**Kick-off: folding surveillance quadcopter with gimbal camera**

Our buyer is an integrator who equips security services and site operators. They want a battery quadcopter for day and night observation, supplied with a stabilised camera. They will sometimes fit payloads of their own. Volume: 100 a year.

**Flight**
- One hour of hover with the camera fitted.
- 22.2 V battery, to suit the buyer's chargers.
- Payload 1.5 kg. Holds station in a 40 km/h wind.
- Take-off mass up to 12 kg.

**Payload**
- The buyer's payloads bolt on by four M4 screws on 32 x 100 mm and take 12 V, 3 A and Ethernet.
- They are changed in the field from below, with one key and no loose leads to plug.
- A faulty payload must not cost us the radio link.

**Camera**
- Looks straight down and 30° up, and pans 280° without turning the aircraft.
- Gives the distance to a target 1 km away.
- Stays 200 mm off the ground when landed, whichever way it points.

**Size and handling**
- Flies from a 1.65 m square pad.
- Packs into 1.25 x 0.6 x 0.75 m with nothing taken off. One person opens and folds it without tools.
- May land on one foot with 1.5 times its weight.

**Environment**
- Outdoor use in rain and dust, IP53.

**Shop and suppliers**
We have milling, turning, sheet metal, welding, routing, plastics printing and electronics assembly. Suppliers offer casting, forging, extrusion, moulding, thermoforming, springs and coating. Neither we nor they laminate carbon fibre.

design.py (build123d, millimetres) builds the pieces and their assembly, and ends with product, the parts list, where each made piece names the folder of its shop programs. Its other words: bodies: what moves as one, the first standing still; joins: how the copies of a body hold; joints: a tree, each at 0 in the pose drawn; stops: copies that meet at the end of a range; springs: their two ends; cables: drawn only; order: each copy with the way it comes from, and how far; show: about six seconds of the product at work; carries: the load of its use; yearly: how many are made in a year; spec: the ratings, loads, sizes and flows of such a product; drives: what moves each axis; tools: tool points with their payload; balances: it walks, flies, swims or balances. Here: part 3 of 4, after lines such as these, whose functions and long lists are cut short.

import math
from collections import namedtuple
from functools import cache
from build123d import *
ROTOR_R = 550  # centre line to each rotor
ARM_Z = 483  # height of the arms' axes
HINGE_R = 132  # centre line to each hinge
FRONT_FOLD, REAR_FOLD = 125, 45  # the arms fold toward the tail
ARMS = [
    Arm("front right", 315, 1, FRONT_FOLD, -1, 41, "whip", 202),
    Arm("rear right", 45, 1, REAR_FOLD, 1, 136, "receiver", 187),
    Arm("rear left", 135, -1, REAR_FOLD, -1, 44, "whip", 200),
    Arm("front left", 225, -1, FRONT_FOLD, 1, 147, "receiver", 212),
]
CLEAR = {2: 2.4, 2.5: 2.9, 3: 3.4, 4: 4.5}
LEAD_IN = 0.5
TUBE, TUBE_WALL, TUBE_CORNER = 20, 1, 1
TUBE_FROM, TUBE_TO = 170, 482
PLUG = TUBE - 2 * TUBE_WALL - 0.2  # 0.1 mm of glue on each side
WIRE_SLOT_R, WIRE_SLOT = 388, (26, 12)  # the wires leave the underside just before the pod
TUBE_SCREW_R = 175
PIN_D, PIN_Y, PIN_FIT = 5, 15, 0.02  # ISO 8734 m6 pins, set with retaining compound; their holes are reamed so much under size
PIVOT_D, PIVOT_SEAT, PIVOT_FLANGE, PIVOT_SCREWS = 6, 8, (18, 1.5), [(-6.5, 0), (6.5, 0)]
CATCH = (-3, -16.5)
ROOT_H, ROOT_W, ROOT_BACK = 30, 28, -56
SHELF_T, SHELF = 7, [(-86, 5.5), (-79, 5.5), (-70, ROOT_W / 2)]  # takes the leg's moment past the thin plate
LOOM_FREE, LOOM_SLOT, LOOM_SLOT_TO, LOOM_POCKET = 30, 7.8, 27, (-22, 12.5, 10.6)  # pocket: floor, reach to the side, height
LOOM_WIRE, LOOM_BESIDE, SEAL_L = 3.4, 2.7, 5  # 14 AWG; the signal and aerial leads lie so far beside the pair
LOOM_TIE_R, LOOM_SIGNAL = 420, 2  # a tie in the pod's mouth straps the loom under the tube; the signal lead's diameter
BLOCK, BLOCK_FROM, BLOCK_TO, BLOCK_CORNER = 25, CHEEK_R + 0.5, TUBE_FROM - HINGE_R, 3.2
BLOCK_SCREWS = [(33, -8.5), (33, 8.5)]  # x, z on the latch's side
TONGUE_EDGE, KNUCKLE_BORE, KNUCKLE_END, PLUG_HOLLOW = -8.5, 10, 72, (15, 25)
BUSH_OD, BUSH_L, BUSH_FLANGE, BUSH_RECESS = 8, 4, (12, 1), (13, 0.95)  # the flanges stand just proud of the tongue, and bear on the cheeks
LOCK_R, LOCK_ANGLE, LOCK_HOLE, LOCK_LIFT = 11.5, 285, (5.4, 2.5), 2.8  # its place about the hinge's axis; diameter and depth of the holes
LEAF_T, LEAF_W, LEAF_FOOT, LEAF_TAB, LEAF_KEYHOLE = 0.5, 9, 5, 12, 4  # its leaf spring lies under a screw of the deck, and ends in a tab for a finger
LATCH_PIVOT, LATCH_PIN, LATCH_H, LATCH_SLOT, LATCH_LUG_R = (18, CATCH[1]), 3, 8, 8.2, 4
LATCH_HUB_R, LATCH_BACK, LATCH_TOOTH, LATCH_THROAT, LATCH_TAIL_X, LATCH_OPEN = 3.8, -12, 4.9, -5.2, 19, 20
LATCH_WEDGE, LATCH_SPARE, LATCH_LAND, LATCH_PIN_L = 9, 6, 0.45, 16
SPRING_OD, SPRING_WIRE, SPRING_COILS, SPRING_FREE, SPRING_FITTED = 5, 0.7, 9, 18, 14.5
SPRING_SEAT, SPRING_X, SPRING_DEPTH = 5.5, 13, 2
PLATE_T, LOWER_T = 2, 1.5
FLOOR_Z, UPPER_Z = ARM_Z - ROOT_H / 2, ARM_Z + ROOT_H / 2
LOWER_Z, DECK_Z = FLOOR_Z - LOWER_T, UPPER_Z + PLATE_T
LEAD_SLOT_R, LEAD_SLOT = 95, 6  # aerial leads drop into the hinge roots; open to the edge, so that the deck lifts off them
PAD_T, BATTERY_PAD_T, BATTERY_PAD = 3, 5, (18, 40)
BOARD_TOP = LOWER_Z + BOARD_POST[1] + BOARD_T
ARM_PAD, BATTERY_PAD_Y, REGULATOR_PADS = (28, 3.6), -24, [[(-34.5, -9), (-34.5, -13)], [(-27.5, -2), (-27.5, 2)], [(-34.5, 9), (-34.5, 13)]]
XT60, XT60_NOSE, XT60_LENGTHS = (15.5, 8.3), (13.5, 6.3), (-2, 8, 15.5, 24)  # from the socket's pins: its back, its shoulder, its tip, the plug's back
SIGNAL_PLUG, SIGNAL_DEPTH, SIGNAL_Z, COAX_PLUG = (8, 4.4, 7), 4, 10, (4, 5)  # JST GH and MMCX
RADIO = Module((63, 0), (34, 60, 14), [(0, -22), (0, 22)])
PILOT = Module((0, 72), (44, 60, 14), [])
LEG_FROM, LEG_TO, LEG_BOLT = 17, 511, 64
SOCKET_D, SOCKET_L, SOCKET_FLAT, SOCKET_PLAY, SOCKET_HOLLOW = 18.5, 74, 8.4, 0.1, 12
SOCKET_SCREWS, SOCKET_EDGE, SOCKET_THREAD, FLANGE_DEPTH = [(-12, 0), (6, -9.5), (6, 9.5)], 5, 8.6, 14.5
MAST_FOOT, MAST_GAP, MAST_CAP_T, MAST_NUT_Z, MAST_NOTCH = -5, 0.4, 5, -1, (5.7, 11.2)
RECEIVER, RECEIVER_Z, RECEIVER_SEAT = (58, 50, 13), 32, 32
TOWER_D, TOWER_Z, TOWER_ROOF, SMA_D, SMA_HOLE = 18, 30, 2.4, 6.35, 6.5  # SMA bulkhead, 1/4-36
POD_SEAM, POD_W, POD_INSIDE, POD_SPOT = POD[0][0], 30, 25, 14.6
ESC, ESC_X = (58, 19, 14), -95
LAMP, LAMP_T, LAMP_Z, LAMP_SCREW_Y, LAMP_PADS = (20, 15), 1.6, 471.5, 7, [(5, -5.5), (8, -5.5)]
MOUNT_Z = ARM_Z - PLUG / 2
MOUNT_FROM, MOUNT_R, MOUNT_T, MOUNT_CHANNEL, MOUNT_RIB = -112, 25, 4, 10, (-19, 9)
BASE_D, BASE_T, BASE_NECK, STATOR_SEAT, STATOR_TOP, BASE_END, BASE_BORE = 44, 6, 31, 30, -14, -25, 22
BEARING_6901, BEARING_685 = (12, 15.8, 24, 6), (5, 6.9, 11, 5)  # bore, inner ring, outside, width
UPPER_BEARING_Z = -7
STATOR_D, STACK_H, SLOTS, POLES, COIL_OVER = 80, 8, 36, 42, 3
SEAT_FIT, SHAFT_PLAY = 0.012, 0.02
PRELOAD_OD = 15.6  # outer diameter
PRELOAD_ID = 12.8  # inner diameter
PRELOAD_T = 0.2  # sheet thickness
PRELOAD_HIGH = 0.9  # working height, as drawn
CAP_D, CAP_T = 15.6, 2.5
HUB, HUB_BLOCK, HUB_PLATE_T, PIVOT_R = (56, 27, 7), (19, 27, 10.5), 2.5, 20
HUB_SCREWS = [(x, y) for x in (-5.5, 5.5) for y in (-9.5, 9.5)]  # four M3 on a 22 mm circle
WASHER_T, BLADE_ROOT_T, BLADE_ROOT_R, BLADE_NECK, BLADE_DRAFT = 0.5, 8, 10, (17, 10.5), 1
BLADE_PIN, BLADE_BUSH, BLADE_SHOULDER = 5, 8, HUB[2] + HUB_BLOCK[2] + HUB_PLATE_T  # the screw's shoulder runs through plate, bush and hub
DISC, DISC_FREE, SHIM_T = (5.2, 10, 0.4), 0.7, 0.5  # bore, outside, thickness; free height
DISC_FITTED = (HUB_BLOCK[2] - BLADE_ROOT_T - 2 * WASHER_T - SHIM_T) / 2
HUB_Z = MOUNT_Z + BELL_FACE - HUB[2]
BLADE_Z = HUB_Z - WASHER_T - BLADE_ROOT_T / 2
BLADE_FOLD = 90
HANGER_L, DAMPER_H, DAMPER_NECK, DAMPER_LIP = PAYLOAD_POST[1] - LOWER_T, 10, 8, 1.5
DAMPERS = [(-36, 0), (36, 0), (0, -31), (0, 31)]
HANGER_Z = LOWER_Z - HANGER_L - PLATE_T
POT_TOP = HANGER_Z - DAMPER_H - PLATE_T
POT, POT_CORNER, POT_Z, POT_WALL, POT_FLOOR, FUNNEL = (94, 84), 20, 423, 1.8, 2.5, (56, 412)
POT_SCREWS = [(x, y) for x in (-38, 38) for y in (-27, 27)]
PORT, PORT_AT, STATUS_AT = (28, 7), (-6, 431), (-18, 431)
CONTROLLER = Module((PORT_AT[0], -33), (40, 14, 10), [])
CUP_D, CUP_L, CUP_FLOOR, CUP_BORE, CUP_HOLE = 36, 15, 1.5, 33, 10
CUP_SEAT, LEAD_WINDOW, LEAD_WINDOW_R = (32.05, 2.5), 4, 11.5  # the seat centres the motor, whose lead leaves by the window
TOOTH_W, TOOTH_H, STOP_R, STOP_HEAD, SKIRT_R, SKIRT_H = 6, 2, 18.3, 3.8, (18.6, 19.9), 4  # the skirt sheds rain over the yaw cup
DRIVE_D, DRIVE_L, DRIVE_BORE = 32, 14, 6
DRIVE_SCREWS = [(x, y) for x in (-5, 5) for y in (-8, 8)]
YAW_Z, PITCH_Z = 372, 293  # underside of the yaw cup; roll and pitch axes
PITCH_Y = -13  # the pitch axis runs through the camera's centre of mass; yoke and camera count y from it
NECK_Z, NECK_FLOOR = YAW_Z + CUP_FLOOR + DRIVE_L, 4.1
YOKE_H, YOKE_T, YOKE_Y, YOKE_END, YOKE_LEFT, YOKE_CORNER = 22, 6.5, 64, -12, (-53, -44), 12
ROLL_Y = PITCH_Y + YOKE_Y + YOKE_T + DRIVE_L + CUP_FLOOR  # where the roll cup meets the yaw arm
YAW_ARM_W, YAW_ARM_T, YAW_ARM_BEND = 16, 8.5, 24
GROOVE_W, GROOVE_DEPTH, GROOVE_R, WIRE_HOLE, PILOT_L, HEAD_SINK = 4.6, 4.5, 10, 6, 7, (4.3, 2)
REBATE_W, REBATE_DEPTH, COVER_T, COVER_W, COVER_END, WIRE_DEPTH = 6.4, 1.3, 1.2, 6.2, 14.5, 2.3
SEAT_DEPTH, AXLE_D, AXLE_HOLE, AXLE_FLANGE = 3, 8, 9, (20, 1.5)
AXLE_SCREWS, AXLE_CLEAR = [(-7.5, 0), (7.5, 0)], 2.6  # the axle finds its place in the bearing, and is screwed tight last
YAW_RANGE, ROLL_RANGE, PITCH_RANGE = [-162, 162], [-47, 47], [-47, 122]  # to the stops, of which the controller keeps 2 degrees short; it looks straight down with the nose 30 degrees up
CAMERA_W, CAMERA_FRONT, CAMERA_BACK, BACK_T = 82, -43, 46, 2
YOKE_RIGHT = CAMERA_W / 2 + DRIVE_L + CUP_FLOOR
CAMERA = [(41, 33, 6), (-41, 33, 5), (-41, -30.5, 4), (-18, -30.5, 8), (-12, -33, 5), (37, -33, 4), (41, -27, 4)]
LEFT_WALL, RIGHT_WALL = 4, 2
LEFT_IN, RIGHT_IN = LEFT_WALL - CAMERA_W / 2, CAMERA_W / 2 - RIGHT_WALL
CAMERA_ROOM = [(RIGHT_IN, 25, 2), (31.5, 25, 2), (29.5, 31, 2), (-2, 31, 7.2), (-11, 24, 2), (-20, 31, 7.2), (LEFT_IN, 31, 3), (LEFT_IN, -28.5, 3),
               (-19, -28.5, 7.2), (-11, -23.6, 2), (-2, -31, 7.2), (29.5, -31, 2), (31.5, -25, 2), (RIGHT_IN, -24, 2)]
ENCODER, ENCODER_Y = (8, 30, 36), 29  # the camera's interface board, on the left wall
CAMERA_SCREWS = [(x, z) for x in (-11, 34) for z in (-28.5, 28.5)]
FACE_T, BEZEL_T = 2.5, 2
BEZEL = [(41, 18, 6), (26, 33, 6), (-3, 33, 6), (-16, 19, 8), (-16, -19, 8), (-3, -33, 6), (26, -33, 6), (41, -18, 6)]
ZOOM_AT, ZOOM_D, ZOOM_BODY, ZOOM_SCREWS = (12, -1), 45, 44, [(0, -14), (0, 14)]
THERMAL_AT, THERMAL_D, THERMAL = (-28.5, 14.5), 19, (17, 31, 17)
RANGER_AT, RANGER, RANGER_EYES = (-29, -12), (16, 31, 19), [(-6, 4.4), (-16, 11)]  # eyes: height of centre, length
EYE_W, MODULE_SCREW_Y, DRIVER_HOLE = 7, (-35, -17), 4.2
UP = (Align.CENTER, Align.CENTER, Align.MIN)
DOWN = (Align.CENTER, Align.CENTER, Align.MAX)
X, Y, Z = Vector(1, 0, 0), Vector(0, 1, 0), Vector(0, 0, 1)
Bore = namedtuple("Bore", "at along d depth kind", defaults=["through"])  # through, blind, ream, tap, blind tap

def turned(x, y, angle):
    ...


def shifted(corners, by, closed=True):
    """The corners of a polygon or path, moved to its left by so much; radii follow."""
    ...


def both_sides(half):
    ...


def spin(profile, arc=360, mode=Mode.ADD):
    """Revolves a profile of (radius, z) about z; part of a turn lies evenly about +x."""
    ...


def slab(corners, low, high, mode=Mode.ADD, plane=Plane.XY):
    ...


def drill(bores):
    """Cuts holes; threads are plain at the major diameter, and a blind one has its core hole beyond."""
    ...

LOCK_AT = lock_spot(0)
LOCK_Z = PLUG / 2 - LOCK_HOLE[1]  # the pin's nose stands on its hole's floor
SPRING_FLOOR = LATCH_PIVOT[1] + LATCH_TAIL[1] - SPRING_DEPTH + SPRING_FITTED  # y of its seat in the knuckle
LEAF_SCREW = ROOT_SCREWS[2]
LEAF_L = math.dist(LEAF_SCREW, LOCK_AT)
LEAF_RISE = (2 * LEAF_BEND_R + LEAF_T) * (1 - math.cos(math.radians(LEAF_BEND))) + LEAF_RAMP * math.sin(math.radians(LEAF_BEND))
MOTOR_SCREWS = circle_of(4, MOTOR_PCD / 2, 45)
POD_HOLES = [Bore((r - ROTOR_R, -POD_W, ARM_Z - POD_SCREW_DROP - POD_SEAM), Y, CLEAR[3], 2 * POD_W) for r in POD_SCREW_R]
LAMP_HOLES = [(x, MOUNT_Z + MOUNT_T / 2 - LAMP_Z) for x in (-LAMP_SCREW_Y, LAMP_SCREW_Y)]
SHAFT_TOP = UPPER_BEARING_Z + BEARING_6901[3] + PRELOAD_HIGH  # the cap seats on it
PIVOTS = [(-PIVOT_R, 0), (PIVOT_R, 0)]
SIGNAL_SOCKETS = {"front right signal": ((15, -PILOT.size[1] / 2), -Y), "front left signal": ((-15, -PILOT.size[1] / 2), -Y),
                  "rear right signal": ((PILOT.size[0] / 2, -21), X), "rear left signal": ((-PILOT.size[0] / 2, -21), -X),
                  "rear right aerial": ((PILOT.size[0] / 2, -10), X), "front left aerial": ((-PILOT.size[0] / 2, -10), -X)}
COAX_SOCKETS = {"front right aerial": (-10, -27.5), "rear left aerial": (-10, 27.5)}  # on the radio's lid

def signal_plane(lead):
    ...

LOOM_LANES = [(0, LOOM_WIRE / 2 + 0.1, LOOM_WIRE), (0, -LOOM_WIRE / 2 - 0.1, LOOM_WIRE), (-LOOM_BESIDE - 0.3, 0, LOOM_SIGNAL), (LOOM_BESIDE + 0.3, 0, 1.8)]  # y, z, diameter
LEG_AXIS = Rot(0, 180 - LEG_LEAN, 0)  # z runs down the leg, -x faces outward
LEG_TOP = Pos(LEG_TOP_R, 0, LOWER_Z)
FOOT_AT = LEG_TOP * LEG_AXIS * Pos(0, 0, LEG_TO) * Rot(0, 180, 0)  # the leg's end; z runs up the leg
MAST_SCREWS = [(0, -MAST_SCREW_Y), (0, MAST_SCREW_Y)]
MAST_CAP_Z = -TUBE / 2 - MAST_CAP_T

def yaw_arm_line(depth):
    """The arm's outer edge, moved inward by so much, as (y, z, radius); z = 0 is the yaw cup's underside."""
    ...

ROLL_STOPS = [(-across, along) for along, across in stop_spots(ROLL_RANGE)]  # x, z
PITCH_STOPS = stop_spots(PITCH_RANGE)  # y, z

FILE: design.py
YOKE_HOLES = [
    Bore((0, YOKE_Y + YOKE_T, 0), -Y, WIRE_HOLE, YOKE_T, "ream"),
    *[Bore((x, YOKE_Y + YOKE_T, z), -Y, 2, YOKE_T, "tap") for x, z in ROLL_STOPS],
    Bore((YOKE_LEFT[0], 0, 0), X, AXLE_HOLE, YOKE_LEFT[1] - YOKE_LEFT[0]),
    *[Bore((YOKE_LEFT[0], y, z), X, 2, 5.2, "blind tap") for y, z in AXLE_SCREWS],
    *[Bore((x, YOKE_Y + YOKE_T, z), -Y, CLEAR[2], YOKE_T) for x, z in DRIVE_SCREWS],
    *[Bore((YOKE_RIGHT + YOKE_T, y, x), -X, CLEAR[2], YOKE_T) for x, y in DRIVE_SCREWS],
]
YOKE_COVER_X = -12.5
YOKE_GROOVES = [(GROOVE_W, GROOVE_DEPTH - 1, -3.5), (REBATE_W, REBATE_DEPTH, YOKE_COVER_X)]  # width, depth, and x where it begins to run out


def yoke_groove(depth, begin):
    r = GROOVE_R + 0.5
    return [(begin - r, YOKE_END - GROOVE_R), (YOKE_RIGHT + depth, YOKE_END - GROOVE_R), (YOKE_RIGHT + depth, YOKE_Y + depth, YOKE_CORNER + depth), (begin - r, YOKE_Y + depth, r)]


def make_yoke():
    outer, inner = YOKE_LEFT
    with BuildPart() as yoke:
        slab([(outer, YOKE_END, 2), (inner, YOKE_END, 1), (inner, YOKE_Y, YOKE_CORNER), (YOKE_RIGHT, YOKE_Y, YOKE_CORNER), (YOKE_RIGHT, YOKE_END),
              (YOKE_RIGHT + YOKE_T, YOKE_END, 2), (YOKE_RIGHT + YOKE_T, YOKE_Y + YOKE_T, YOKE_CORNER + YOKE_T), (outer, YOKE_Y + YOKE_T, YOKE_CORNER + YOKE_T)],
             -YOKE_H / 2, YOKE_H / 2)
        for width, depth, begin in YOKE_GROOVES:
            slab(yoke_groove(depth, begin), -width / 2, width / 2, Mode.SUBTRACT)
        drill(YOKE_HOLES)
    return yoke.part


def make_yoke_cover():
    face = [(YOKE_COVER_X, YOKE_Y), (YOKE_RIGHT, YOKE_Y, YOKE_CORNER), (YOKE_RIGHT, COVER_END)]
    with BuildPart() as cover:
        slab([*face, *reversed(shifted(face, COVER_T, closed=False))], -COVER_W / 2, COVER_W / 2)
    return cover.part


AXLE_L = -CAMERA_W / 2 + SEAT_DEPTH - YOKE_LEFT[0]
AXLE_HOLES = [Bore((x, y, -AXLE_FLANGE[1]), Z, AXLE_CLEAR, AXLE_FLANGE[1]) for x, y in AXLE_SCREWS]


def make_pitch_axle():
    """Its flange is screwed to the yoke, on which z = 0 lies; its nose slides into the camera's bearing, and loads it neither way along the axis."""
    (flange_d, flange_t), nose, shoulder, c = AXLE_FLANGE, (BEARING_685[0] - SHAFT_PLAY) / 2, AXLE_L - BEARING_685[3] - 0.6, LEAD_IN
    with BuildPart() as axle:
        spin([(0, -flange_t), (flange_d / 2 - c, -flange_t), (flange_d / 2, c - flange_t), (flange_d / 2, 0), (AXLE_D / 2, 0), (AXLE_D / 2, shoulder), (nose, shoulder),
              (nose, AXLE_L - c), (nose - c, AXLE_L), (0, AXLE_L)])
        drill(AXLE_HOLES)
    return axle.part


FROM_AHEAD = Plane.XZ  # x to the right, z up; its own z points out of the lens
SIDE_SCREWS = [(y, z) for _, z in (THERMAL_AT, RANGER_AT) for y in MODULE_SCREW_Y]
HOUSING_HOLES = [
    *[Bore((x, y, z), way, 2, 6, "blind tap") for x, z in CAMERA_SCREWS for y, way in ((CAMERA_FRONT, Y), (CAMERA_BACK, -Y))],
    Bore((CAMERA_W / 2, 0, 0), -X, WIRE_HOLE, RIGHT_WALL, "ream"),
    *[Bore((CAMERA_W / 2, y, z), -X, 2, RIGHT_WALL, "tap") for y, z in PITCH_STOPS],
    *[Bore((CAMERA_W / 2, y, z), -X, CLEAR[2], 3) for z, y in DRIVE_SCREWS],
    Bore((-CAMERA_W / 2, 0, 0), X, AXLE_D, LEFT_WALL),
    *[Bore((-CAMERA_W / 2, y, z), X, DRIVER_HOLE, LEFT_WALL) for z, y in DRIVE_SCREWS],  # for the driver, then plugged
    *[Bore((-CAMERA_W / 2, y, z), X, CLEAR[2], LEFT_WALL) for y, z in SIDE_SCREWS],
]
BEARING_SEAT = Bore((-CAMERA_W / 2, 0, 0), X, BEARING_685[2] + 2 * SEAT_FIT, SEAT_DEPTH, "blind")  # the outer ring is bonded in


def make_camera_housing():
    with BuildPart() as housing:
        slab(CAMERA, -CAMERA_BACK, -CAMERA_FRONT, plane=FROM_AHEAD)
        slab(CAMERA_ROOM, -CAMERA_BACK, -CAMERA_FRONT, Mode.SUBTRACT, FROM_AHEAD)
        drill([*HOUSING_HOLES, BEARING_SEAT])
    return housing.part


def make_blanking_plug():
    """z = 0 lies on the wall; its bead springs out behind it."""
    r = DRIVER_HOLE / 2
    with BuildPart() as plug:
        spin([(0, 0.8), (r + 0.9, 0.8), (r + 0.9, 0), (r, 0), (r, -LEFT_WALL), (r + 0.4, -LEFT_WALL), (r - 0.6, -LEFT_WALL - 1), (0, -LEFT_WALL - 1)])
    return plug.part


FACE_HOLES = [Bore((x, y, FACE_T), -Z, CLEAR[2], FACE_T) for x, y in CAMERA_SCREWS]


def make_camera_face():
    with BuildPart() as face:
        slab(CAMERA, 0, FACE_T)
        slab(BEZEL, FACE_T, FACE_T + BEZEL_T)
        with BuildSketch():
            for at, d in ((ZOOM_AT, ZOOM_D), (THERMAL_AT, THERMAL_D)):
                with Locations(at):
                    Circle(d / 2)
            for height, length in RANGER_EYES:
                with Locations((RANGER_AT[0], height)):
                    RectangleRounded(EYE_W, length, 1.7)
        extrude(amount=FACE_T + BEZEL_T, mode=Mode.SUBTRACT)
        drill(FACE_HOLES)
    return face.part


BACK_HOLES = [*CAMERA_SCREWS, *[(ZOOM_AT[0] + x, ZOOM_AT[1] + y) for x, y in ZOOM_SCREWS]]


def make_camera_back():
    with BuildPart() as back:
        slab(CAMERA, 0, BACK_T)
        drill([Bore((x, y, 0), Z, CLEAR[2], BACK_T) for x, y in BACK_HOLES])
    return back.part


CAMERA_L = CAMERA_BACK - CAMERA_FRONT
ZOOM_TAPS = [Bore((x, y, -CAMERA_L), Z, 2, 5, "tap") for x, y in ZOOM_SCREWS]
ZOOM_NOSE, THERMAL_NOSE = FACE_T + BEZEL_T - 0.5, FACE_T - 0.3


def make_zoom_camera():
    """z = 0 is the front of the housing, z points out of the lens."""
    r = ZOOM_D / 2 - 0.2
    with BuildPart() as zoom:
        with BuildSketch(Plane.XY.offset(-30)):
            RectangleRounded(ZOOM_BODY, ZOOM_BODY, 11)
        extrude(amount=30 - CAMERA_L)
        spin([(0, -30), (r - 1, -30), (r - 1, -6), (r, -6), (r, ZOOM_NOSE), (r - 2.5, ZOOM_NOSE), (r - 2.5, 0), (0, 0)])
        drill(ZOOM_TAPS)
    return zoom.part


def lens(d, rim, rise):
    with BuildPart() as glass:
        with BuildSketch(Plane.XZ):
            with BuildLine():
                Polyline((0, rim + rise), (0, 0), (d / 2, 0), (d / 2, rim))
                TangentArc((0, rim + rise), (d / 2, rim), tangent=(1, 0))
            make_face()
        revolve(axis=Axis.Z)
    return glass.part


def side_taps(size):
    return [Bore((-size[0] / 2, 0, CAMERA_FRONT - y), X, 2, 5, "tap") for y in MODULE_SCREW_Y]


def make_thermal_camera():
    width, length, height = THERMAL
    r = THERMAL_D / 2 - 0.2
    with BuildPart() as thermal:
        Box(width, height, length, align=DOWN)
        spin([(0, 0), (r, 0), (r, THERMAL_NOSE), (r - 1.8, THERMAL_NOSE), (r - 1.8, 0.5), (0, 0.5)])
        drill(side_taps(THERMAL))
    return thermal.part


def make_rangefinder():
    width, length, height = RANGER
    with BuildPart() as ranger:
        Box(width, height, length, align=DOWN)
        drill(side_taps(RANGER))
    return ranger.part


def make_camera_board():
    with BuildPart() as board:
        Box(*ENCODER)
    return board.part


def make_gyro_board():
    with BuildPart() as board:
        Box(16, 20, 1.2, align=UP)
        Box(5, 5, 2.4, align=UP)
    return board.part


# ======================================================================== standard parts
@cache
def screw(kind, d, length):
    """Origin under the head, the shank toward -z."""
    wide, high = {"ISO7380": {2.5: (4.7, 1.4), 3: (5.7, 1.65), 4: (7.6, 2.2)}, "ISO4762": {2: (STOP_HEAD, 2), 3: (5.5, 3)}, "ISO7045": {2: (4, 1.6)}, "TAPPING": {2.9: (5.5, 2.4)}}[kind][d]
    r, tip = wide / 2, 0.12 * d
    head = [(r, high - 0.3), (r - 0.3, high)] if kind == "ISO4762" else [(r, 0.3 * high), (0.85 * r, 0.65 * high), (0.55 * r, high)]
    with BuildPart() as part:
        spin([(0, -length), (d / 2 - tip, -length), (d / 2, tip - length), (d / 2, 0), (r, 0), *head, (0, high)])
        with BuildSketch(Plane.XY.offset(high)):
            if kind in ("ISO7045", "TAPPING"):
                Rectangle(0.5 * wide, 0.12 * wide)
                Rectangle(0.12 * wide, 0.5 * wide)
            else:
                RegularPolygon({"ISO7380": 0.32, "ISO4762": 0.42}[kind] * d, 6, major_radius=False)
        extrude(amount=-0.6 * high, mode=Mode.SUBTRACT)
    return part.part


def make_shoulder_screw():
    """5 x 20, M4; the shoulder's end lies on z = 0, and takes the lock nut."""
    r, top = BLADE_PIN / 2 - 0.01, BLADE_SHOULDER
    with BuildPart() as part:
        spin([(0, -7), (2, -7), (2, -1), (1.55, -1), (1.55, 0), (r, 0), (r, top), (4.5, top), (4.5, top + 3.5), (4, top + 4), (0, top + 4)])
        with BuildSketch(Plane.XY.offset(top + 4)):
            RegularPolygon(1.25, 6, major_radius=False)
        extrude(amount=-2, mode=Mode.SUBTRACT)
    return part.part


@cache
def nut(d, flats, high):
    with BuildPart() as part:
        with BuildSketch():
            RegularPolygon(flats / 2, 6, major_radius=False)
            Circle(d / 2, mode=Mode.SUBTRACT)
        extrude(amount=high)
    return part.part


@cache
def lock_nut(d):
    """With a nylon ring."""
    flats, steel, high = {3: (5.5, 2.4, 4), 4: (7, 3.2, 5)}[d]
    with BuildPart() as part:
        add(nut(d, flats, steel))
        spin([(d / 2, steel), (0.47 * flats, steel), (0.4 * flats, high), (d / 2, high)])
    return part.part


@cache
def sleeve(bore, outside, length):
    """Washers, spacers, standoffs and liners; they stand on z = 0."""
    with BuildPart() as part:
        Cylinder(outside / 2, length, align=UP)
        Cylinder(bore / 2, length, align=UP, mode=Mode.SUBTRACT)
    return part.part


def raceway(bearing, play=0):
    """Where the balls run in the inner ring, as (radius, z); they are drawn as one with the outer ring"""
    _, inner, _, width = bearing
    r, half = inner / 2 + play, width / 5
    return [(r, width / 2 - half), (r - 0.5, width / 2 - half / 2), (r - 0.5, width / 2 + half / 2), (r, width / 2 + half)]


def outer_ring(bearing):
    _, inner, outside, width = bearing
    with BuildPart() as ring:
        spin([(inner / 2 + 0.05, 0.3), (outside / 2 - 1.4, 0.3), (outside / 2 - 1.4, 0), (outside / 2 - 0.3, 0), (outside / 2, 0.3), (outside / 2, width - 0.3),
              (outside / 2 - 0.3, width), (outside / 2 - 1.4, width), (outside / 2 - 1.4, width - 0.3), (inner / 2 + 0.05, width - 0.3), *reversed(raceway(bearing, 0.05))])
    return ring.part


def inner_ring(bearing):
    bore, inner, _, width = bearing
    with BuildPart() as ring:
        spin([(bore / 2, 0.3), (bore / 2 + 0.3, 0), (inner / 2, 0), *raceway(bearing), (inner / 2, width), (bore / 2 + 0.3, width), (bore / 2, width - 0.3)])
    return ring.part


def preload_helper(radius):
    turns = [math.radians(10 * i) for i in range(36)]
    wave = (PRELOAD_HIGH - PRELOAD_T) / 2
    return Edge.make_spline([(radius * math.cos(a), radius * math.sin(a), wave + wave * math.cos(3 * a)) for a in turns], periodic=True)


def make_preload_washer():
    with BuildPart() as washer:
        sheet = Face.make_surface_from_curves(preload_helper(PRELOAD_ID / 2), preload_helper(PRELOAD_OD / 2))  # the waved underside
        extrude(sheet, amount=PRELOAD_T, dir=(0, 0, 1))
    return washer.part


def make_disc_spring():
    """As fitted; its rim stands on z = 0."""
    bore, outside, t = DISC
    with BuildPart() as spring:
        spin([(outside / 2, 0), (outside / 2, t), (bore / 2, DISC_FITTED), (bore / 2, DISC_FITTED - t)])
    return spring.part


@cache
def dowel(d, length):
    with BuildPart() as pin:
        Cylinder(d / 2, length, align=UP)
        chamfer(pin.edges().filter_by(GeomType.CIRCLE), d / 10)
    return pin.part


def make_loom_tie():
    """Drawn tight round tube and loom, so that none of the loom creeps into the hinge; z runs along the arm."""
    half, low = TUBE / 2, -TUBE / 2 - LOOM_WIRE - LOOM_SIGNAL - 0.5
    loop = both_sides([(2, low, 2), (half, -half - 0.4, TUBE_CORNER), (half, half, TUBE_CORNER)])
    with BuildPart() as tie:
        slab(shifted(loop, -1), -1.25, 1.25)
        with Locations((0, low - 2.3, 0)):
            Box(5, 3.6, 4.7)
        slab(loop, -2, 2, Mode.SUBTRACT)
    return tie.part


# ======================================================================== where each copy stands
PLACES, BODIES = {}, {"frame": []}
JOINS, JOINTS, STOPS, DRIVES, SPRINGS, CABLES = [], [], [], [], [], []
FLIP = Rot(180, 0, 0)


def stand(name, body, *places):
    """Notes copies of a piece on a body, and gives their names."""
    known = PLACES.setdefault(name, [])
    names = [f"{name}-{len(known) + k + 1}" for k in range(len(places))]
    known.extend(places)
    BODIES.setdefault(body, []).extend(names)
    return names


def facing(at, way):
    return Plane(at, z_dir=way).location


def spots(frame, points, z, way=Z):
    return [frame * facing((x, y, z), way) for x, y in points]


def point(frame, *at):
    return [round(v, 3) for v in (frame * Pos(*at)).position]


def heading(frame, way):
    return [round(v, 5) for v in ((frame * Pos(Vector(way).normalized())).position - frame.position)]


def put(names, frame, way, travel):
    return {"put": names, "from": heading(frame, way), "travel": travel}


def group(name, steps, frame, way, travel):
    return [{"group": name, "steps": steps}, put(["@" + name], frame, way, travel)]


def join(how, copies, to):
    JOINS.extend([copy, to[0], how] for copy in copies)


def hinge(name, on, frame, at, axis, **more):
    JOINTS.append({"name": name, "type": "hinge", "on": on, "moves": name, "at": point(frame, *at), "axis": heading(frame, axis), **more})


def stop(joint, at, first, second):
    STOPS.append({"joint": joint, "at": at, "between": [first[0], second[0]]})


def via(body, frame, *stations):
    return [[body, point(frame, *at), heading(frame, way)] for at, way in stations]


def cable(d, colour, *runs):
    CABLES.append({"d": d, "finish": f"{colour} rubber", "through": [station for run in runs for station in run]})


def pair(d, run, apart=Z, terminals=(5, 5)):
    """Plus and minus side by side; at each end they part to their terminals, which lie so far apart."""
    for s, colour in ((1, "red"), (-1, "black")):
        cable(d, colour, aside(run, apart * (s * d * 0.55), *[gap / (1.1 * d) for gap in terminals]))


def aside(run, by, first=1, last=1):
    """A run moved sideways."""
    shares = [first, *[1] * (len(run) - 2), last]
    return [[body, [round(v, 3) for v in Vector(at) + by * share], way] for (body, at, way), share in zip(run, shares)]


HULL = Location()


def fit_motor(arm, body, rotor, at):
    """The outrunner under a motor mount: gives the steps that build it aside."""
    stack = at * Pos(0, 0, STATOR_TOP - 1 - STACK_H / 2)
    base = stand("Motor base", body, at)
    stator, winding = stand("Stator", body, stack), stand("Winding", body, stack)
    seats = [at * Pos(0, 0, z) for z in (UPPER_BEARING_Z, BASE_END)]
    outer, inner = stand("Motor bearing", body, *seats), stand("Motor bearing ring", rotor, *seats)
    turning = at * Rot(0, 0, arm.prop - arm.angle)
    bell, magnets, shaft = (stand(name, rotor, turning) for name in ("Motor bell", "Magnet ring", "Motor shaft"))
    spring = stand("Preload spring", rotor, at * Pos(0, 0, SHAFT_TOP - PRELOAD_HIGH))
    cap, cap_screw = stand("Shaft cap", rotor, at * Pos(0, 0, SHAFT_TOP)), stand("Cap screw", rotor, at * Pos(0, 0, SHAFT_TOP + CAP_T))
    join("glue", stator, base)
    join("glue", magnets, bell)
    join("press", outer, base)
    join("press", bell, shaft)
    join("glue", inner[1:], shaft)
    hinge(rotor, body, at, (0, 0, 0), Z * arm.spin)
    DRIVES.append({"joint": rotor, "by": stator + magnets, "rated": 0.9, "peak": 1.9, "speed": 3400 * 6})
    steps = [{"put": base}, put([outer[0], inner[0]], at, Z, 12), put([outer[1], inner[1]], at, -Z, 10), put(stator + winding, at, -Z, 18),
             *group(f"{arm.name} bell", [{"put": bell}, put(shaft, at, Z, 20), put(magnets, at, Z, 5)], at, -Z, 30),
             put(spring, at, Z, 6), put(cap, at, Z, 6), put(cap_screw, at, Z, 14)]
    return steps


def fit_propeller(arm, rotor, at):
    """Hub and blades are built aside, then screwed to the bell."""
    at = at * Rot(0, 0, arm.prop - arm.angle) * Pos(0, 0, HUB_Z - MOUNT_Z)
    plate_z = -HUB_BLOCK[2] - HUB_PLATE_T
    hub, plate = stand("Hub", rotor, at), stand("Hub plate", rotor, at * Pos(0, 0, plate_z))
    upper, lower = (stand("Blade washer", rotor, *spots(at, PIVOTS, z)) for z in (-WASHER_T, -2 * WASHER_T - BLADE_ROOT_T))
    shims = stand("Blade shim", rotor, *spots(at, PIVOTS, 2 * DISC_FITTED - HUB_BLOCK[2]))
    discs = [stand("Disc spring", rotor, *spots(at, PIVOTS, z - HUB_BLOCK[2], way)) for z, way in ((2 * DISC_FITTED, -Z), (0, Z))]
    pivots = stand("Blade screw", rotor, *spots(at, PIVOTS, HUB[2], -Z))
    nuts = stand("Blade nut", rotor, *[at * Pos(x, y, HUB[2]) * Rot(0, 0, 30) for x, y in PIVOTS])
    blades = []
    for k, turn in enumerate((180, 0)):
        name, root = f"{arm.name} blade {k + 1}", at * Rot(0, 0, turn) * Pos(PIVOT_R, 0, BLADE_Z - HUB_Z)
        blade = stand("Anticlockwise blade" if arm.spin > 0 else "Clockwise blade", name, root)
        bush = stand("Blade bush", name, root * Pos(0, 0, -BLADE_ROOT_T / 2))
        join("press", bush, blade)
        hinge(name, rotor, root, (0, 0, 0), Z, range=[-BLADE_FOLD, BLADE_FOLD], holds_by=[lower[k], blade[0]])
        for end in (-BLADE_FOLD, BLADE_FOLD):
            stop(name, end, blade, hub)
        blades += group(name, [{"put": blade}, put(bush, at, Z, 10)], at, -Z, 40)
    steps = [{"put": hub}, put(upper, at, -Z, 15), *blades, *[put(copies, at, -Z, 40) for copies in (lower, shims, *discs, plate, pivots)], put(nuts, at, Z, 10)]
    return [*group(f"{arm.name} propeller", steps, at, -Z, 30), put(stand("Hub screw", rotor, *spots(at, HUB_SCREWS, plate_z, -Z)), at, -Z, 35)]


def fit_mast(arm, body, line):
    """Two screws draw cap and saddle tight on the finished arm."""
    at = line * Pos(arm.mast_r, 0, ARM_Z)
    mast, cap = stand(f"{arm.mast.capitalize()} mast", body, at), stand("Mast cap", body, at)
    nuts = stand("Mast nut", body, *[at * Pos(x, y, MAST_NUT_Z) * Rot(0, 0, 30) for x, y in MAST_SCREWS])
    steps = [put(mast, at, Z, 20), put(cap, at, -Z, 10), *[put([nut], at, (0, y, 0), 10) for nut, (_, y) in zip(nuts, MAST_SCREWS)],
             put(stand("Mast screw", body, *spots(at, MAST_SCREWS, MAST_CAP_Z, -Z)), at, -Z, 24)]
    if arm.mast == "receiver":
        receiver = stand("Satellite receiver", body, at * Pos(0, 0, RECEIVER_Z) * Rot(0, 0, -45))
        join("glue", receiver, mast)
        lead = via(body, at, ((-25, 0, RECEIVER_Z), -Z), ((-33, 3, 20), (-1, 0.3, -0.4)))
        return [*steps, put(receiver, at, Z, 10)], lead
    jack = stand("Aerial jack", body, at * Pos(0, 0, TOWER_Z - TOWER_ROOF))
    jack_nut, whip = stand("Aerial nut", body, at * Pos(0, 0, TOWER_Z)), stand("Whip aerial", body, at * Pos(0, 0, TOWER_Z + 1.8))
    lead = via(body, at, ((-4, 0, TOWER_Z - TOWER_ROOF - 5), -X), ((-14, 0, TOWER_Z - TOWER_ROOF - 5.5), (-1, 0, -0.1)))
    return [*steps, put(jack, at, -X, 16), put(jack_nut, at, Z, 10), put(whip, at, Z, 10)], lead


# The thin leads' ways through the bay, from the root's seal toward their plugs: place and heading
LEAD_WAYS = {"front right signal": [((38, -46, 488), (-1, 0.6, 0.3)), ((17, -14, 491), (-0.3, 1, 0)), ((10, 21, 487), (0, 1, -0.3))],
             "front left signal": [((-38, -46, 488), (1, 0.6, 0.3)), ((-17, -14, 491), (0.3, 1, 0)), ((-10, 21, 487), (0, 1, -0.3))],
             "rear right signal": [((48, 45.5, 487), (-1, -0.4, 0.6)), ((37, 47.5, 487), (-1, 0.4, -0.6))],
             "rear left signal": [((-48, 45.5, 487), (1, -0.4, 0.6)), ((-37, 47.5, 487), (1, 0.4, -0.6))],
             "front right aerial": [((51.5, -42, 484.3), (0, 1, 0.15))],
             "rear right aerial": [((41, 53, 483), (-1, 0.4, 0))],
             "front left aerial": [((-50, -38, 487), (0.2, 1, 0.4)), ((-44, 0, 491), Y), ((-42, 44, 492), (0.1, 1, 0)), ((-36, 58, 485), (0.7, 0.7, -0.7))],
             "rear left aerial": [((-38, 45, 491), (1, -0.6, 0.5)), ((-15, 34, 493), (1, -0.2, 0)), ((30, 30, 492), (1, -0.1, -0.2))]}
PILOT_AT, RADIO_LID = Pos(*PILOT.at, FLOOR_Z + PAD_T), Pos(*RADIO.at, FLOOR_Z + RADIO.size[2])


def to_plug(lead, back=False):
    """A thin lead's run in the bay, toward its plug or back from it."""
    if lead in SIGNAL_SOCKETS:
        end = via("frame", PILOT_AT * signal_plane(lead).location, ((0, 0, SIGNAL_PLUG[2]), -Z))
    else:
        way = Y if lead.startswith("front") else X
        end = via("frame", RADIO_LID, (tuple(Vector(*COAX_SOCKETS[lead], COAX_PLUG[1] / 2) - way * COAX_PLUG[0] / 2), way))
    run = via("frame", HULL, *LEAD_WAYS[lead]) + end
    return [[body, at, [-v for v in way]] for body, at, way in reversed(run)] if back else run


def wire_arm(arm, body, line, joint, at, lead):
    """Supply and signal through root, knuckle and tube to the speed controller; phases, lamp and aerial."""
    esc_from, esc_to, tied = ROTOR_R + ESC_X - ESC[0] / 2, ESC_X + ESC[0] / 2, ARM_Z - (TUBE + LOOM_WIRE) / 2 - 0.1

    def bow(x, y, z):
        phase = math.pi * x / LOOM_FREE
        way = Vector(1, -PIN_Y / 2 * math.pi / LOOM_FREE * math.sin(phase)).normalized()
        return tuple(Vector(x, PIN_Y / 2 * (1 + math.cos(phase)), z) + Z.cross(way) * y), way

    def loom(y, z):
        """From the seal on. In the tube the bundle makes a quarter turn, so that the pair lies side by side."""
        (half_y, half_z), (out_y, out_z) = (turned(y * arm.side, z * arm.side, turn * arm.side) for turn in (45, 90))
        return (via("frame", joint, ((ROOT_BACK - 2, y, z), X), *[bow(x, y, z) for x in (-LOOM_FREE, -0.3 * LOOM_FREE)])
                + via(body, joint, *[bow(x, y, z) for x in (0.3 * LOOM_FREE, LOOM_FREE)], ((KNUCKLE_END, y, z), X))
                + via(body, line, ((WIRE_SLOT_R - 100, half_y, ARM_Z + half_z), X), ((WIRE_SLOT_R - 26 + out_z, out_y, ARM_Z + out_z - 1), X),
                      ((WIRE_SLOT_R + out_z / 2, out_y, ARM_Z - TUBE / 2 + out_z * 0.8 + 1), (1, 0, -0.75)), ((WIRE_SLOT_R + 15, out_y, tied - 3.5 + out_z), X),
                      ((LOOM_TIE_R - 1, out_y, tied + out_z), X), ((esc_from, out_y, tied + out_z), X)))
    plug_back, plug_z, bay = ARM_PAD[0] + XT60_LENGTHS[3], BOARD_TOP + XT60[1] / 2, HINGE_R + ROOT_BACK - 2
    for s, (y, z, d) in zip((1, -1), LOOM_LANES):
        cable(d, "black", via("frame", line, ((plug_back, s * ARM_PAD[1], plug_z), X),
                              (((plug_back + bay) / 2, s * 2.1, ARM_Z + 0.8 * z * arm.side), (1, -0.22 * s, 0.1 * s * arm.side))), loom(y, z))
    (signal_y, _, signal_d), (aerial_y, _, aerial_d) = LOOM_LANES[2:]
    cable(signal_d, "black", to_plug(f"{arm.name} signal", back=True), loom(signal_y, 0))
    top = STATOR_TOP - 1 + COIL_OVER
    for y in (-5, 0, 5):
        cable(2.4, "black", via(body, at, ((esc_to, y, -6), X), ((-44, y, -5), X), ((-33, y, top), (1, 0, -1.3))))
    for k, ((y, z), colour) in enumerate(zip(LAMP_PADS, ("red", "black"))):
        cable(1, colour, via(body, at, ((esc_to, 7.5 + k, -8), X), ((-44, 8 + k, -8), (1, 0.1, 0)), ((-16, 24 + k, -9.3), (1, 0.5, 0)), ((9, 20 + k, -9.3), (1, -0.8, 0)),
                             ((18, y + 2, -8.5), (1, -0.8, 0)), ((MOUNT_R, y, LAMP_Z + z - MOUNT_Z), X)))
    over, lane = DECK_Z + 2.2, aerial_y * arm.side  # it crosses the hinge over the pivot, clear of the lock spring
    inward = via("frame", line, ((HINGE_R - 7, (PIN_Y - 3) * arm.side, over), (-1, -0.6 * arm.side, 0)), ((LEAD_SLOT_R + 9, lane / 2, over - 0.6), -X),
                 ((LEAD_SLOT_R - 1, lane * 0.7, UPPER_Z - 5), (-0.1, 0, -1)), ((LEAD_SLOT_R - 12, lane, ARM_Z), -X), ((bay, lane, ARM_Z), -X))
    cable(aerial_d, "black", lead, via(body, line, ((HINGE_R + 14, (PIN_Y + 1) * arm.side, over), -X)), inward, to_plug(f"{arm.name} aerial"))


def ready_to_fold(arm):
    """Unlatched and unlocked, with the blades turned along the arm."""
    return {f"{arm.name} latch": LATCH_OPEN, f"{arm.name} lock": LOCK_LIFT, f"{arm.name} rotor": (arm.angle - arm.prop) * arm.spin % 180}

def fit_arm(arm):
    """One arm from its hinge root to the blades. It is wired and tried on the bench, and bolts in as a unit: gives the steps for it, its lock spring and its propeller."""
    body, lever, catcher, rotor = (f"{arm.name} {link}" for link in ("arm", "latch", "lock", "rotor"))
    line = Rot(0, 0, arm.angle)
    joint = line * Pos(HINGE_R, 0, ARM_Z) * (HULL if arm.side > 0 else FLIP)
    root = stand(f"{arm.name.capitalize()} root", "frame", line * Pos(HINGE_R, 0, ARM_Z))
    catch = stand("Hinge pin", "frame", joint * Pos(*CATCH, -ROOT_H / 2))
    knuckle = stand("Knuckle", body, joint)
    faces = [joint * Pos(0, PIN_Y) * turn for turn in (HULL, FLIP)]
    pivots = stand("Pivot pin", "frame", *[face * Pos(0, 0, ROOT_H / 2) for face in faces])
    flange_screws = [put(stand("Flange screw", "frame", *spots(face, PIVOT_SCREWS, ROOT_H / 2 + PIVOT_FLANGE[1])), face, Z, 10) for face in faces]
    bushes = stand("Hinge bush", body, *[face * Pos(0, 0, PLUG / 2 - BUSH_RECESS[1]) for face in faces])
    lock_at = line * Pos(HINGE_R + LOCK_AT[0], arm.side * LOCK_AT[1], ARM_Z + LOCK_Z)
    lock = stand("Lock pin", catcher, lock_at)
    leaf_at = (line * Pos(HINGE_R + LEAF_SCREW[0], arm.side * LEAF_SCREW[1], DECK_Z)
               * Rot(0, 0, arm.side * math.degrees(math.asin((LOCK_AT[1] - LEAF_SCREW[1]) / LEAF_L))))
    leaf = stand("Lock spring", "frame", leaf_at)
    SPRINGS.append({"copy": leaf[0], "from": ["frame", point(leaf_at, 0, 0, 0)], "to": [catcher, point(leaf_at, LEAF_L, 0, LEAF_RISE)]})
    block_screws = stand("Block screw", body, *[joint * facing((x, -BLOCK / 2, z), -Y) for x, z in BLOCK_SCREWS])
    latch = stand("Arm latch", lever, joint * Pos(*LATCH_PIVOT))
    latch_pin = stand("Latch pin", body, joint * Pos(*LATCH_PIVOT, -LATCH_PIN_L / 2))
    seat = (LATCH_PIVOT[0] + SPRING_X, SPRING_FLOOR, 0)
    spring = stand("Latch spring", body, joint * facing(seat, -Y))
    SPRINGS.append({"copy": spring[0], "from": [body, point(joint, *seat)], "to": [lever, point(joint, seat[0], SPRING_FLOOR - SPRING_FITTED, 0)]})
    root_liner, liner = stand("Root liner", "frame", joint * facing((LOOM_POCKET[0], 0, 0), -X)), stand("Knuckle liner", body, joint * facing((LOOM_SLOT_TO, 0, 0), X))
    seal = stand("Loom seal", "frame", joint * Plane((ROOT_BACK, 0, 0), x_dir=Y, z_dir=X).location)
    join("press", catch, root)
    join("press", bushes + latch_pin, knuckle)
    join("glue", root_liner + seal, root)
    join("glue", liner, knuckle)
    after = ready_to_fold(arm)
    if arm.fold == FRONT_FOLD:  # it comes to lie beside the rear arm, which folds first
        rear = next(other for other in ARMS if other.side == arm.side and other is not arm)
        after.update({**ready_to_fold(rear), f"{rear.name} arm": rear.fold})
    hinge(body, "frame", joint, (0, PIN_Y, 0), Z, range=[0, arm.fold], after=after, holds_by=latch + catch)
    folded = {name: value for name, value in {**after, body: arm.fold}.items() if name != lever}
    hinge(lever, body, joint, (*LATCH_PIVOT, 0), Z, range=[-LATCH_SPARE, LATCH_OPEN], after=folded)  # with the arm open it wedges on the catch pin, short of its stop
    stop(body, 0, knuckle, root)
    stop(body, arm.fold, knuckle, root)
    stop(lever, -LATCH_SPARE, latch, knuckle)
    stop(lever, LATCH_OPEN, latch, knuckle)
    JOINTS.append({"name": catcher, "type": "slide", "on": "frame", "moves": catcher, "at": point(lock_at, 0, 0, 0), "axis": [0, 0, 1], "range": [0, LOCK_LIFT]})
    stop(catcher, 0, lock, knuckle)
    stop(catcher, LOCK_LIFT, lock, root)

    tube = stand("Arm tube", body, line * Pos(TUBE_FROM, 0, ARM_Z))
    tube_screw = stand("Tube screw", body, line * facing((TUBE_SCREW_R, 0, ARM_Z - TUBE / 2), -Z))
    grommet = stand("Slot grommet", body, line * Pos(WIRE_SLOT_R, 0, ARM_Z - TUBE / 2))
    tie = stand("Loom tie", body, line * Plane((LOOM_TIE_R, 0, ARM_Z), x_dir=Y, z_dir=X).location)
    join("snap", grommet, tube)
    join("tie", tie, tube)
    mast_steps, lead = fit_mast(arm, body, line)
    at, seam = line * Pos(ROTOR_R, 0, MOUNT_Z), line * Pos(ROTOR_R, 0, POD_SEAM)
    mount = stand("Motor mount", body, at)
    esc = stand("Speed controller", body, line * Pos(ROTOR_R + ESC_X, 0, ARM_Z - TUBE / 2))
    lamp_at = at * Plane((MOUNT_R, 0, LAMP_Z - MOUNT_Z), x_dir=Y, z_dir=X).location
    lamp, lamp_screws = stand("Lamp board", body, lamp_at), stand("Lamp screw", body, *spots(lamp_at, LAMP_HOLES, LAMP_T))
    tray, cover, window = (stand(name, body, seam) for name in ("Pod tray", "Pod cover", "Lamp window"))
    sides = [stand("Pod screw", body, *[seam * facing((hole.at[0], s * POD_SPOT, hole.at[2]), Y * s) for hole in POD_HOLES]) for s in (1, -1)]
    join("glue", knuckle + mount + esc, tube)  # epoxy on the plugs; the speed controller peels off its heat-conducting tape
    join("glue", window, cover)

    def both(copies):
        return [put(copies[:1], joint, Z, 15), put(copies[1:], joint, -Z, 15)]
    steps = [{"put": knuckle}, put(liner, line, X, 50), *both(bushes), put(block_screws, joint, -Y, 15), put(spring, joint, -Y, 15), put(latch, joint, -Y, 15),
             put(latch_pin, line, Z, 25), put(tube, line, X, 45), put(tube_screw, line, -Z, 10), put(grommet, line, -Z, 6), put(mount, line, X, 50), *mast_steps,
             put(esc, line, -Z, 10), {"put": tie, "in_place": "tied"}, put(lamp, line, X, 10), put(lamp_screws, line, X, 10),
             *group(f"{arm.name} motor", fit_motor(arm, body, rotor, at), line, -Z, 20),
             put(stand("Motor screw", body, *spots(at, MOTOR_SCREWS, MOUNT_T)), line, Z, 15), put(tray, line, -Z, 60),
             *group(f"{arm.name} cover", [{"put": cover}, put(window, line, X, 20)], line, Z, 40), put(sides[0], line, Y, 15), put(sides[1], line, -Y, 15)]
    wire_arm(arm, body, line, joint, at, lead)
    built, into_fork = group(body, steps, line, X, 40)
    unit = [{"put": root}, put(root_liner, line, X, 40), put(lock, line, -Z, 40), built, {**into_fork, "aside": {lock[0]: [0, 0, LOCK_LIFT]}},
            *both(pivots), *flange_screws, put(catch, line, Z, 35), put(seal, line, -X, 10)]
    hook_on = {"put": leaf, "path": [[LEAF_KEYHOLE * v for v in heading(leaf_at, -X)], [0, 0, 10]]}
    return group(f"{arm.name} unit", unit, line, Z, 40), hook_on, fit_propeller(arm, rotor, at)


def fit_leg(arm):
    top = Rot(0, 0, arm.angle) * LEG_TOP
    down = top * LEG_AXIS
    socket, leg = stand("Leg socket", "frame", down), stand("Leg", "frame", down * Pos(0, 0, LEG_FROM))
    foot = stand("Foot", "frame", Rot(0, 0, arm.angle) * FOOT_AT)
    bolt, leg_nut = (stand(name, "frame", down * facing((s * SOCKET_FLAT, 0, LEG_BOLT), X * s)) for name, s in (("Leg bolt", -1), ("Leg nut", 1)))
    join("glue", foot, leg)
    first = [put(socket, top, -Z, 20), put(stand("Socket screw", "frame", *spots(top, SOCKET_SCREWS, LOWER_T + SHELF_T)), top, Z, 20)]
    return first, [put(leg, down, Z, SOCKET_L), put(leg_nut, down, X, 8), put(bolt, down, -X, 22), put(foot, down, Z, 30)]


def fit_drive(name, on, fixed, limits, axis):
    """A gimbal motor whose stator's face lies on fixed; gives its two copies."""
    halves = stand("Gimbal stator", on, fixed) + stand("Gimbal rotor", name, fixed)
    hinge(name, on, fixed, (0, 0, 0), Z * axis, range=limits)
    DRIVES.append({"joint": name, "by": halves, "rated": 0.1, "peak": 0.2, "speed": 90})
    return halves


def fit_camera(pitch_motor, pitch_cup, rotor_face):
    """Face, back and lens barrels are bedded in a bead of silicone, which is not drawn"""
    body, gyro_y = "gimbal pitch", CAMERA_BACK - 23
    centre = Pos(0, PITCH_Y, PITCH_Z)
    front = centre * FROM_AHEAD.offset(-CAMERA_FRONT).location
    rear = centre * FROM_AHEAD.offset(-CAMERA_BACK - BACK_T).location
    housing, face, back = stand("Camera housing", body, centre), stand("Camera face", body, front), stand("Camera back", body, rear)
    zoom, thermal, ranger = (stand(name, body, front * Pos(*at)) for name, at in (("Zoom camera", ZOOM_AT), ("Thermal camera", THERMAL_AT), ("Rangefinder", RANGER_AT)))
    zoom_lens, thermal_lens = stand("Zoom lens", body, front * Pos(*ZOOM_AT)), stand("Thermal lens", body, front * Pos(*THERMAL_AT, 0.5))
    eyes = stand("Rangefinder lens", body, *[front * Pos(RANGER_AT[0], RANGER_EYES[1][0] + z) for z in (-2.6, 2.6)])
    gyro = stand("Gyro board", body, centre * Pos(ZOOM_AT[0], gyro_y, ZOOM_AT[1] + ZOOM_BODY / 2))
    board_x, board_y = LEFT_IN + ENCODER[0] / 2, ENCODER_Y - ENCODER[1] / 2
    board = stand("Camera board", body, centre * Pos(board_x, ENCODER_Y, 0))
    liner = stand("Gimbal liner", body, centre * facing((RIGHT_IN, 0, 0), X))
    seat = centre * facing((SEAT_DEPTH - CAMERA_W / 2, 0, 0), -X)
    bearing = stand("Pitch bearing", body, seat) + stand("Pitch bearing ring", "gimbal roll", seat)
    stop_screws = stand("Gimbal stop", body, *[centre * facing((CAMERA_W / 2, y, z), X) for y, z in PITCH_STOPS])
    for end, copy in zip(PITCH_RANGE, stop_screws):
        stop(body, end, [copy], pitch_cup)
    plugs = stand("Blanking plug", body, *[centre * facing((-CAMERA_W / 2, y, z), -X) for z, y in DRIVE_SCREWS])
    join("glue", gyro, zoom)
    join("glue", zoom_lens, zoom)  # the lens is part of the camera as sold, under its retaining ring
    join("glue", liner + board + bearing[:1], housing)
    join("snap", plugs, housing)
    side_screws = stand("Sensor screw", body, *[centre * facing((-CAMERA_W / 2, y, z), -X) for y, z in SIDE_SCREWS])
    back_screws = stand("Camera screw", body, *spots(rear, BACK_HOLES, 0, -Z))
    left, middle, gyro_z, inner = ZOOM_AT[0] - ZOOM_BODY / 2, CAMERA_FRONT + THERMAL[1], ZOOM_AT[1] + ZOOM_BODY / 2 + 1, LEFT_IN + ENCODER[0]
    for x, z in (THERMAL_AT, RANGER_AT):
        pair(1.2, via(body, centre, ((x, middle, z), Y), (((x + board_x) / 2, 0, z), (-0.2, 1, 0)), ((board_x, board_y, z), Y)))
    pair(1.2, via(body, centre, ((left, ENCODER_Y, -8), -X), (((left + inner) / 2, ENCODER_Y, -8), -X), ((inner, ENCODER_Y, -8), -X)))
    pair(0.8, via(body, centre, ((ZOOM_AT[0] - 8, gyro_y + 7, gyro_z), -X), ((left - 1, gyro_y + 7, gyro_z), -X), ((inner, gyro_y + 7, 13), -X)), Y)
    return [{"put": housing}, put(liner + stop_screws, HULL, X, 10), put(pitch_motor, HULL, X, 10), put(stand("Drive screw short", body, *spots(rotor_face, DRIVE_SCREWS, RIGHT_WALL)), HULL, -X, 10),
            put(pitch_cup, HULL, X, 18), put(thermal + thermal_lens, HULL, -Y, 40), put(ranger + eyes, HULL, -Y, 40), put(side_screws + plugs, HULL, -X, 10), put(bearing, HULL, -X, 10),
            put(board, HULL, Y, 40), *group("zoom block", [{"put": zoom + zoom_lens}, put(gyro, HULL, Z, 5)], HULL, Y, 100), put(back, HULL, Y, 10), put(back_screws, HULL, Y, 10),
            put(face, HULL, -Y, 10), put(stand("Face screw", body, *spots(front, CAMERA_SCREWS, FACE_T)), HULL, -Y, 10)]


def fit_gimbal():
    """From the base outward; then it is hung from its dampers."""
    yaw, roll, pitch = "gimbal yaw", "gimbal roll", "gimbal pitch"
    base = stand("Gimbal base", "frame", Pos(0, 0, NECK_Z))
    yaw_face = Pos(0, 0, NECK_Z) * FLIP
    roll_face = Plane((0, ROLL_Y - CUP_FLOOR, PITCH_Z), x_dir=X, z_dir=-Y).location
    pitch_face = Plane((YOKE_RIGHT - CUP_FLOOR, PITCH_Y, PITCH_Z), x_dir=Z, z_dir=-X).location
    yaw_motor = fit_drive(yaw, "frame", yaw_face, YAW_RANGE, -1)
    roll_motor = fit_drive(roll, yaw, roll_face, ROLL_RANGE, 1)
    pitch_motor = fit_drive(pitch, roll, pitch_face, PITCH_RANGE, -1)
    yaw_cup, roll_cup = stand("Motor cup", yaw, Pos(0, 0, YAW_Z)), stand("Motor cup", yaw, roll_face * Pos(0, 0, -CUP_FLOOR))
    pitch_cup = stand("Motor cup", roll, pitch_face * Pos(0, 0, -CUP_FLOOR))
    level, centre = Pos(0, 0, PITCH_Z), Pos(0, PITCH_Y, PITCH_Z)
    arm, yoke = stand("Yaw arm", yaw, Pos(0, 0, YAW_Z)), stand("Yoke", roll, centre)
    arm_liner = stand("Gimbal liner", yaw, yaw_face * Pos(0, 0, DRIVE_L - PILOT_L / 2))  # each liner reaches into its rotor, and centres it
    yoke_liner = stand("Gimbal liner", roll, roll_face * Pos(0, 0, DRIVE_L + YOKE_T - GROOVE_DEPTH - PILOT_L))
    arm_cover, yoke_cover = stand("Yaw arm cover", yaw, Pos(0, 0, YAW_Z)), stand("Yoke cover", roll, centre)
    join("glue", arm_liner + arm_cover, arm)
    join("glue", yoke_liner + yoke_cover, yoke)
    stop_screws = stand("Gimbal stop", roll, *[centre * facing((x, YOKE_Y + YOKE_T, z), Y) for x, z in ROLL_STOPS])
    for yaw_end, roll_end, copy in zip(YAW_RANGE, ROLL_RANGE, stop_screws):
        stop(yaw, yaw_end, yaw_cup, base)
        stop(roll, roll_end, [copy], roll_cup)
    cheek = centre * Plane((YOKE_LEFT[0], 0, 0), x_dir=Y, z_dir=X).location
    axle, axle_screws = stand("Pitch axle", roll, cheek), stand("Axle screw", roll, *spots(cheek, AXLE_SCREWS, -AXLE_FLANGE[1], -Z))
    controller = stand("Gimbal controller", "frame", Pos(*CONTROLLER.at, POT_Z + POT_FLOOR))
    lamp_y, lamp_z = STATUS_AT
    lamp = stand("Status lamp", "frame", facing((-POT[0] / 2 + POT_WALL + 1, lamp_y, lamp_z), -X))
    cover = stand("Port cover", "frame", Plane((PORT_AT[0], POT_WALL - POT[1] / 2, PORT_AT[1]), x_dir=X, z_dir=-Y).location)
    join("glue", controller + lamp, base)
    join("press", cover, base)
    lid, hanger = stand("Damping plate", "frame", Pos(0, 0, POT_TOP)), stand("Hanger plate", "frame", Pos(0, 0, HANGER_Z))
    dampers, grommet = stand("Damper", "frame", *spots(HULL, DAMPERS, HANGER_Z - DAMPER_H / 2)), stand("Grommet", "frame", Pos(0, 0, POT_TOP))
    join("snap", dampers + grommet, lid)
    join("snap", dampers, hanger)
    ties = stand("Safety tie", "frame", *[Pos(0, 0, HANGER_Z + PLATE_T) * Rot(0, 0, turn) for turn in (180, 0)])
    join("tie", ties, hanger)
    plug, plug_nut = stand("Payload plug", "frame", Pos(0, 0, HANGER_Z + PLATE_T)), stand("Payload nut", "frame", Pos(0, 0, HANGER_Z) * FLIP)

    port_y, port_z, plug_z = CONTROLLER.at[1] + CONTROLLER.size[1] / 2, POT_Z + 7, HANGER_Z + PLATE_T - 5
    pair(0.8, via("frame", HULL, ((-POT[0] / 2 + POT_WALL + 5, lamp_y, lamp_z), X), ((-33, lamp_y - 6, lamp_z), (0.3, -1, 0)),
                  ((CONTROLLER.at[0] - CONTROLLER.size[0] / 2, CONTROLLER.at[1], lamp_z), X)), terminals=(2.5, 5))
    for d, colour, (x, y), end_x in ((1.4, "red", (-1.8, -1.2), -14), (1.4, "black", (-1.8, 1.2), -19), (2.2, "blue", (1.4, 0), 10)):
        cable(d, colour, via("frame", HULL, ((x, y, plug_z), -Z), ((x, y, POT_TOP - 1), -Z), ((end_x / 2, y - 9, port_z + 2), (end_x / 25, -1, -0.2)), ((end_x, port_y, port_z), -Y)))
    under, behind, inside = YAW_Z - YAW_ARM_T + WIRE_DEPTH, ROLL_Y + WIRE_DEPTH, WIRE_DEPTH
    run = [Vector(0, y, z + YAW_Z) for y, z, _ in yaw_arm_line(YAW_ARM_T - WIRE_DEPTH)]
    bends = [(a + (b - a) * share, b - a) for a, b in zip(run[1:3], run[2:4]) for share in (0.25, 0.75)]
    to_neck = via("frame", HULL, ((0, port_y, port_z), Y), ((0, -14, port_z), Y), ((0, 0, port_z - 14), -Z), ((0, 0, NECK_Z), -Z))
    down_arm = via(yaw, HULL, ((0, -1, under + 7), -Z), ((0, 6, under), Y), ((0, 16, under), Y), *bends, ((0, behind, PITCH_Z + LEAD_WINDOW_R + 5), -Z))
    into_roll = via(yaw, level, ((0, behind, 7), -Z), ((0, behind - 7, 0), -Y))
    round_yoke = via(roll, centre, ((-1, YOKE_Y + inside + 7, 0), -Y), ((6, YOKE_Y + inside, 0), X), ((YOKE_RIGHT - YOKE_CORNER, YOKE_Y + inside, 0), X),
                     ((YOKE_RIGHT + inside, YOKE_Y - YOKE_CORNER, 0), -Y), ((YOKE_RIGHT + inside, LEAD_WINDOW_R + 5, 0), -Y))
    into_pitch = via(roll, centre, ((YOKE_RIGHT + inside, 7, 0), -Y), ((YOKE_RIGHT + inside - 7, 0, 0), -X))
    beside, above = RIGHT_IN - 3.3, ZOOM_AT[1] + ZOOM_BODY / 2 + 1.6
    over_zoom = via(pitch, centre, ((beside + 7, 0, -1.2), -X), ((beside, 0, 5.8), Z), ((beside, 1, above - 10), Z), ((beside - 10, 4, above), -X), ((-6, 8, above), (-1, 0.2, 0)),
                    ((LEFT_IN + ENCODER[0], ENCODER_Y - 9, 12), -X))
    lane = 1.65  # the camera's cable lies between two motors' leads in the grooves; each of these ends on its stator, behind a window
    cable(2, "black", to_neck, down_arm, into_roll, round_yoke, into_pitch, over_zoom)
    cable(1.2, "black", via("frame", HULL, ((-6, port_y, port_z), Y), ((-4, -17, port_z - 4), (0.2, 0.7, -0.7)), ((0, -LEAD_WINDOW_R, port_z - 20), -Z), ((0, -LEAD_WINDOW_R, NECK_Z), -Z)))
    cable(1.2, "black", aside(to_neck + down_arm + via(yaw, level, ((0, ROLL_Y - CUP_FLOOR, LEAD_WINDOW_R), -Y)), X * -lane, 2, 0.5))
    cable(1.2, "black", aside(to_neck + down_arm + into_roll, X * lane, 2),
          aside(round_yoke + via(roll, centre, ((YOKE_RIGHT - CUP_FLOOR, LEAD_WINDOW_R, 0), (-1, -0.2, 0))), Z * lane, 1, 0.5))

    def screws(name, body, face, z, way):
        return put(stand(name, body, *spots(face, DRIVE_SCREWS, z, way)), face, way, 16)
    suspension = [{"put": hanger}, put(plug, HULL, Z, 10), put(plug_nut, HULL, -Z, 10), put(dampers, HULL, -Z, 10),
                  *group("lid", [{"put": lid}, put(grommet, HULL, Z, 6)], HULL, -Z, 10), {"put": ties, "in_place": "threaded"}]
    return [{"put": base}, put(yaw_motor, HULL, -Z, 10), screws("Drive screw", "frame", yaw_face, -NECK_FLOOR, -Z), put(lamp, HULL, X, 10), put(controller, HULL, Z, 20),
            put(cover, HULL, -Y, 6), put(yaw_cup, HULL, -Z, 18), *group("yaw arm", [{"put": arm}, put(arm_liner, HULL, Z, 6)], HULL, -Z, 10),
            screws("Cup screw", yaw, yaw_face, DRIVE_L + CUP_FLOOR + YAW_ARM_T - HEAD_SINK[1], Z), put(arm_cover, HULL, (0, -1, -1), 10),
            put(roll_cup, HULL, -Y, 10), put(roll_motor, HULL, -Y, 18), screws("Drive screw long", yaw, roll_face, -CUP_FLOOR - YAW_ARM_T, -Z),
            *group("yoke", [{"put": yoke}, put(yoke_liner + stop_screws, HULL, Y, 6)], HULL, -Y, 20), screws("Yoke screw", roll, roll_face, DRIVE_L + YOKE_T, Z),
            put(yoke_cover, HULL, (-1, -1, 0), 10), *group("camera", fit_camera(pitch_motor, pitch_cup, pitch_face * Pos(0, 0, DRIVE_L)), HULL, -Y, 100),
            screws("Cup screw", roll, pitch_face, -CUP_FLOOR - YOKE_T, -Z), put(axle, HULL, -X, 20), put(axle_screws, HULL, -X, 10),
            *group("suspension", suspension, HULL, Z, 10), put(stand("Base screw", "frame", *spots(HULL, POT_SCREWS, POT_TOP + PLATE_T)), HULL, Z, 14)]
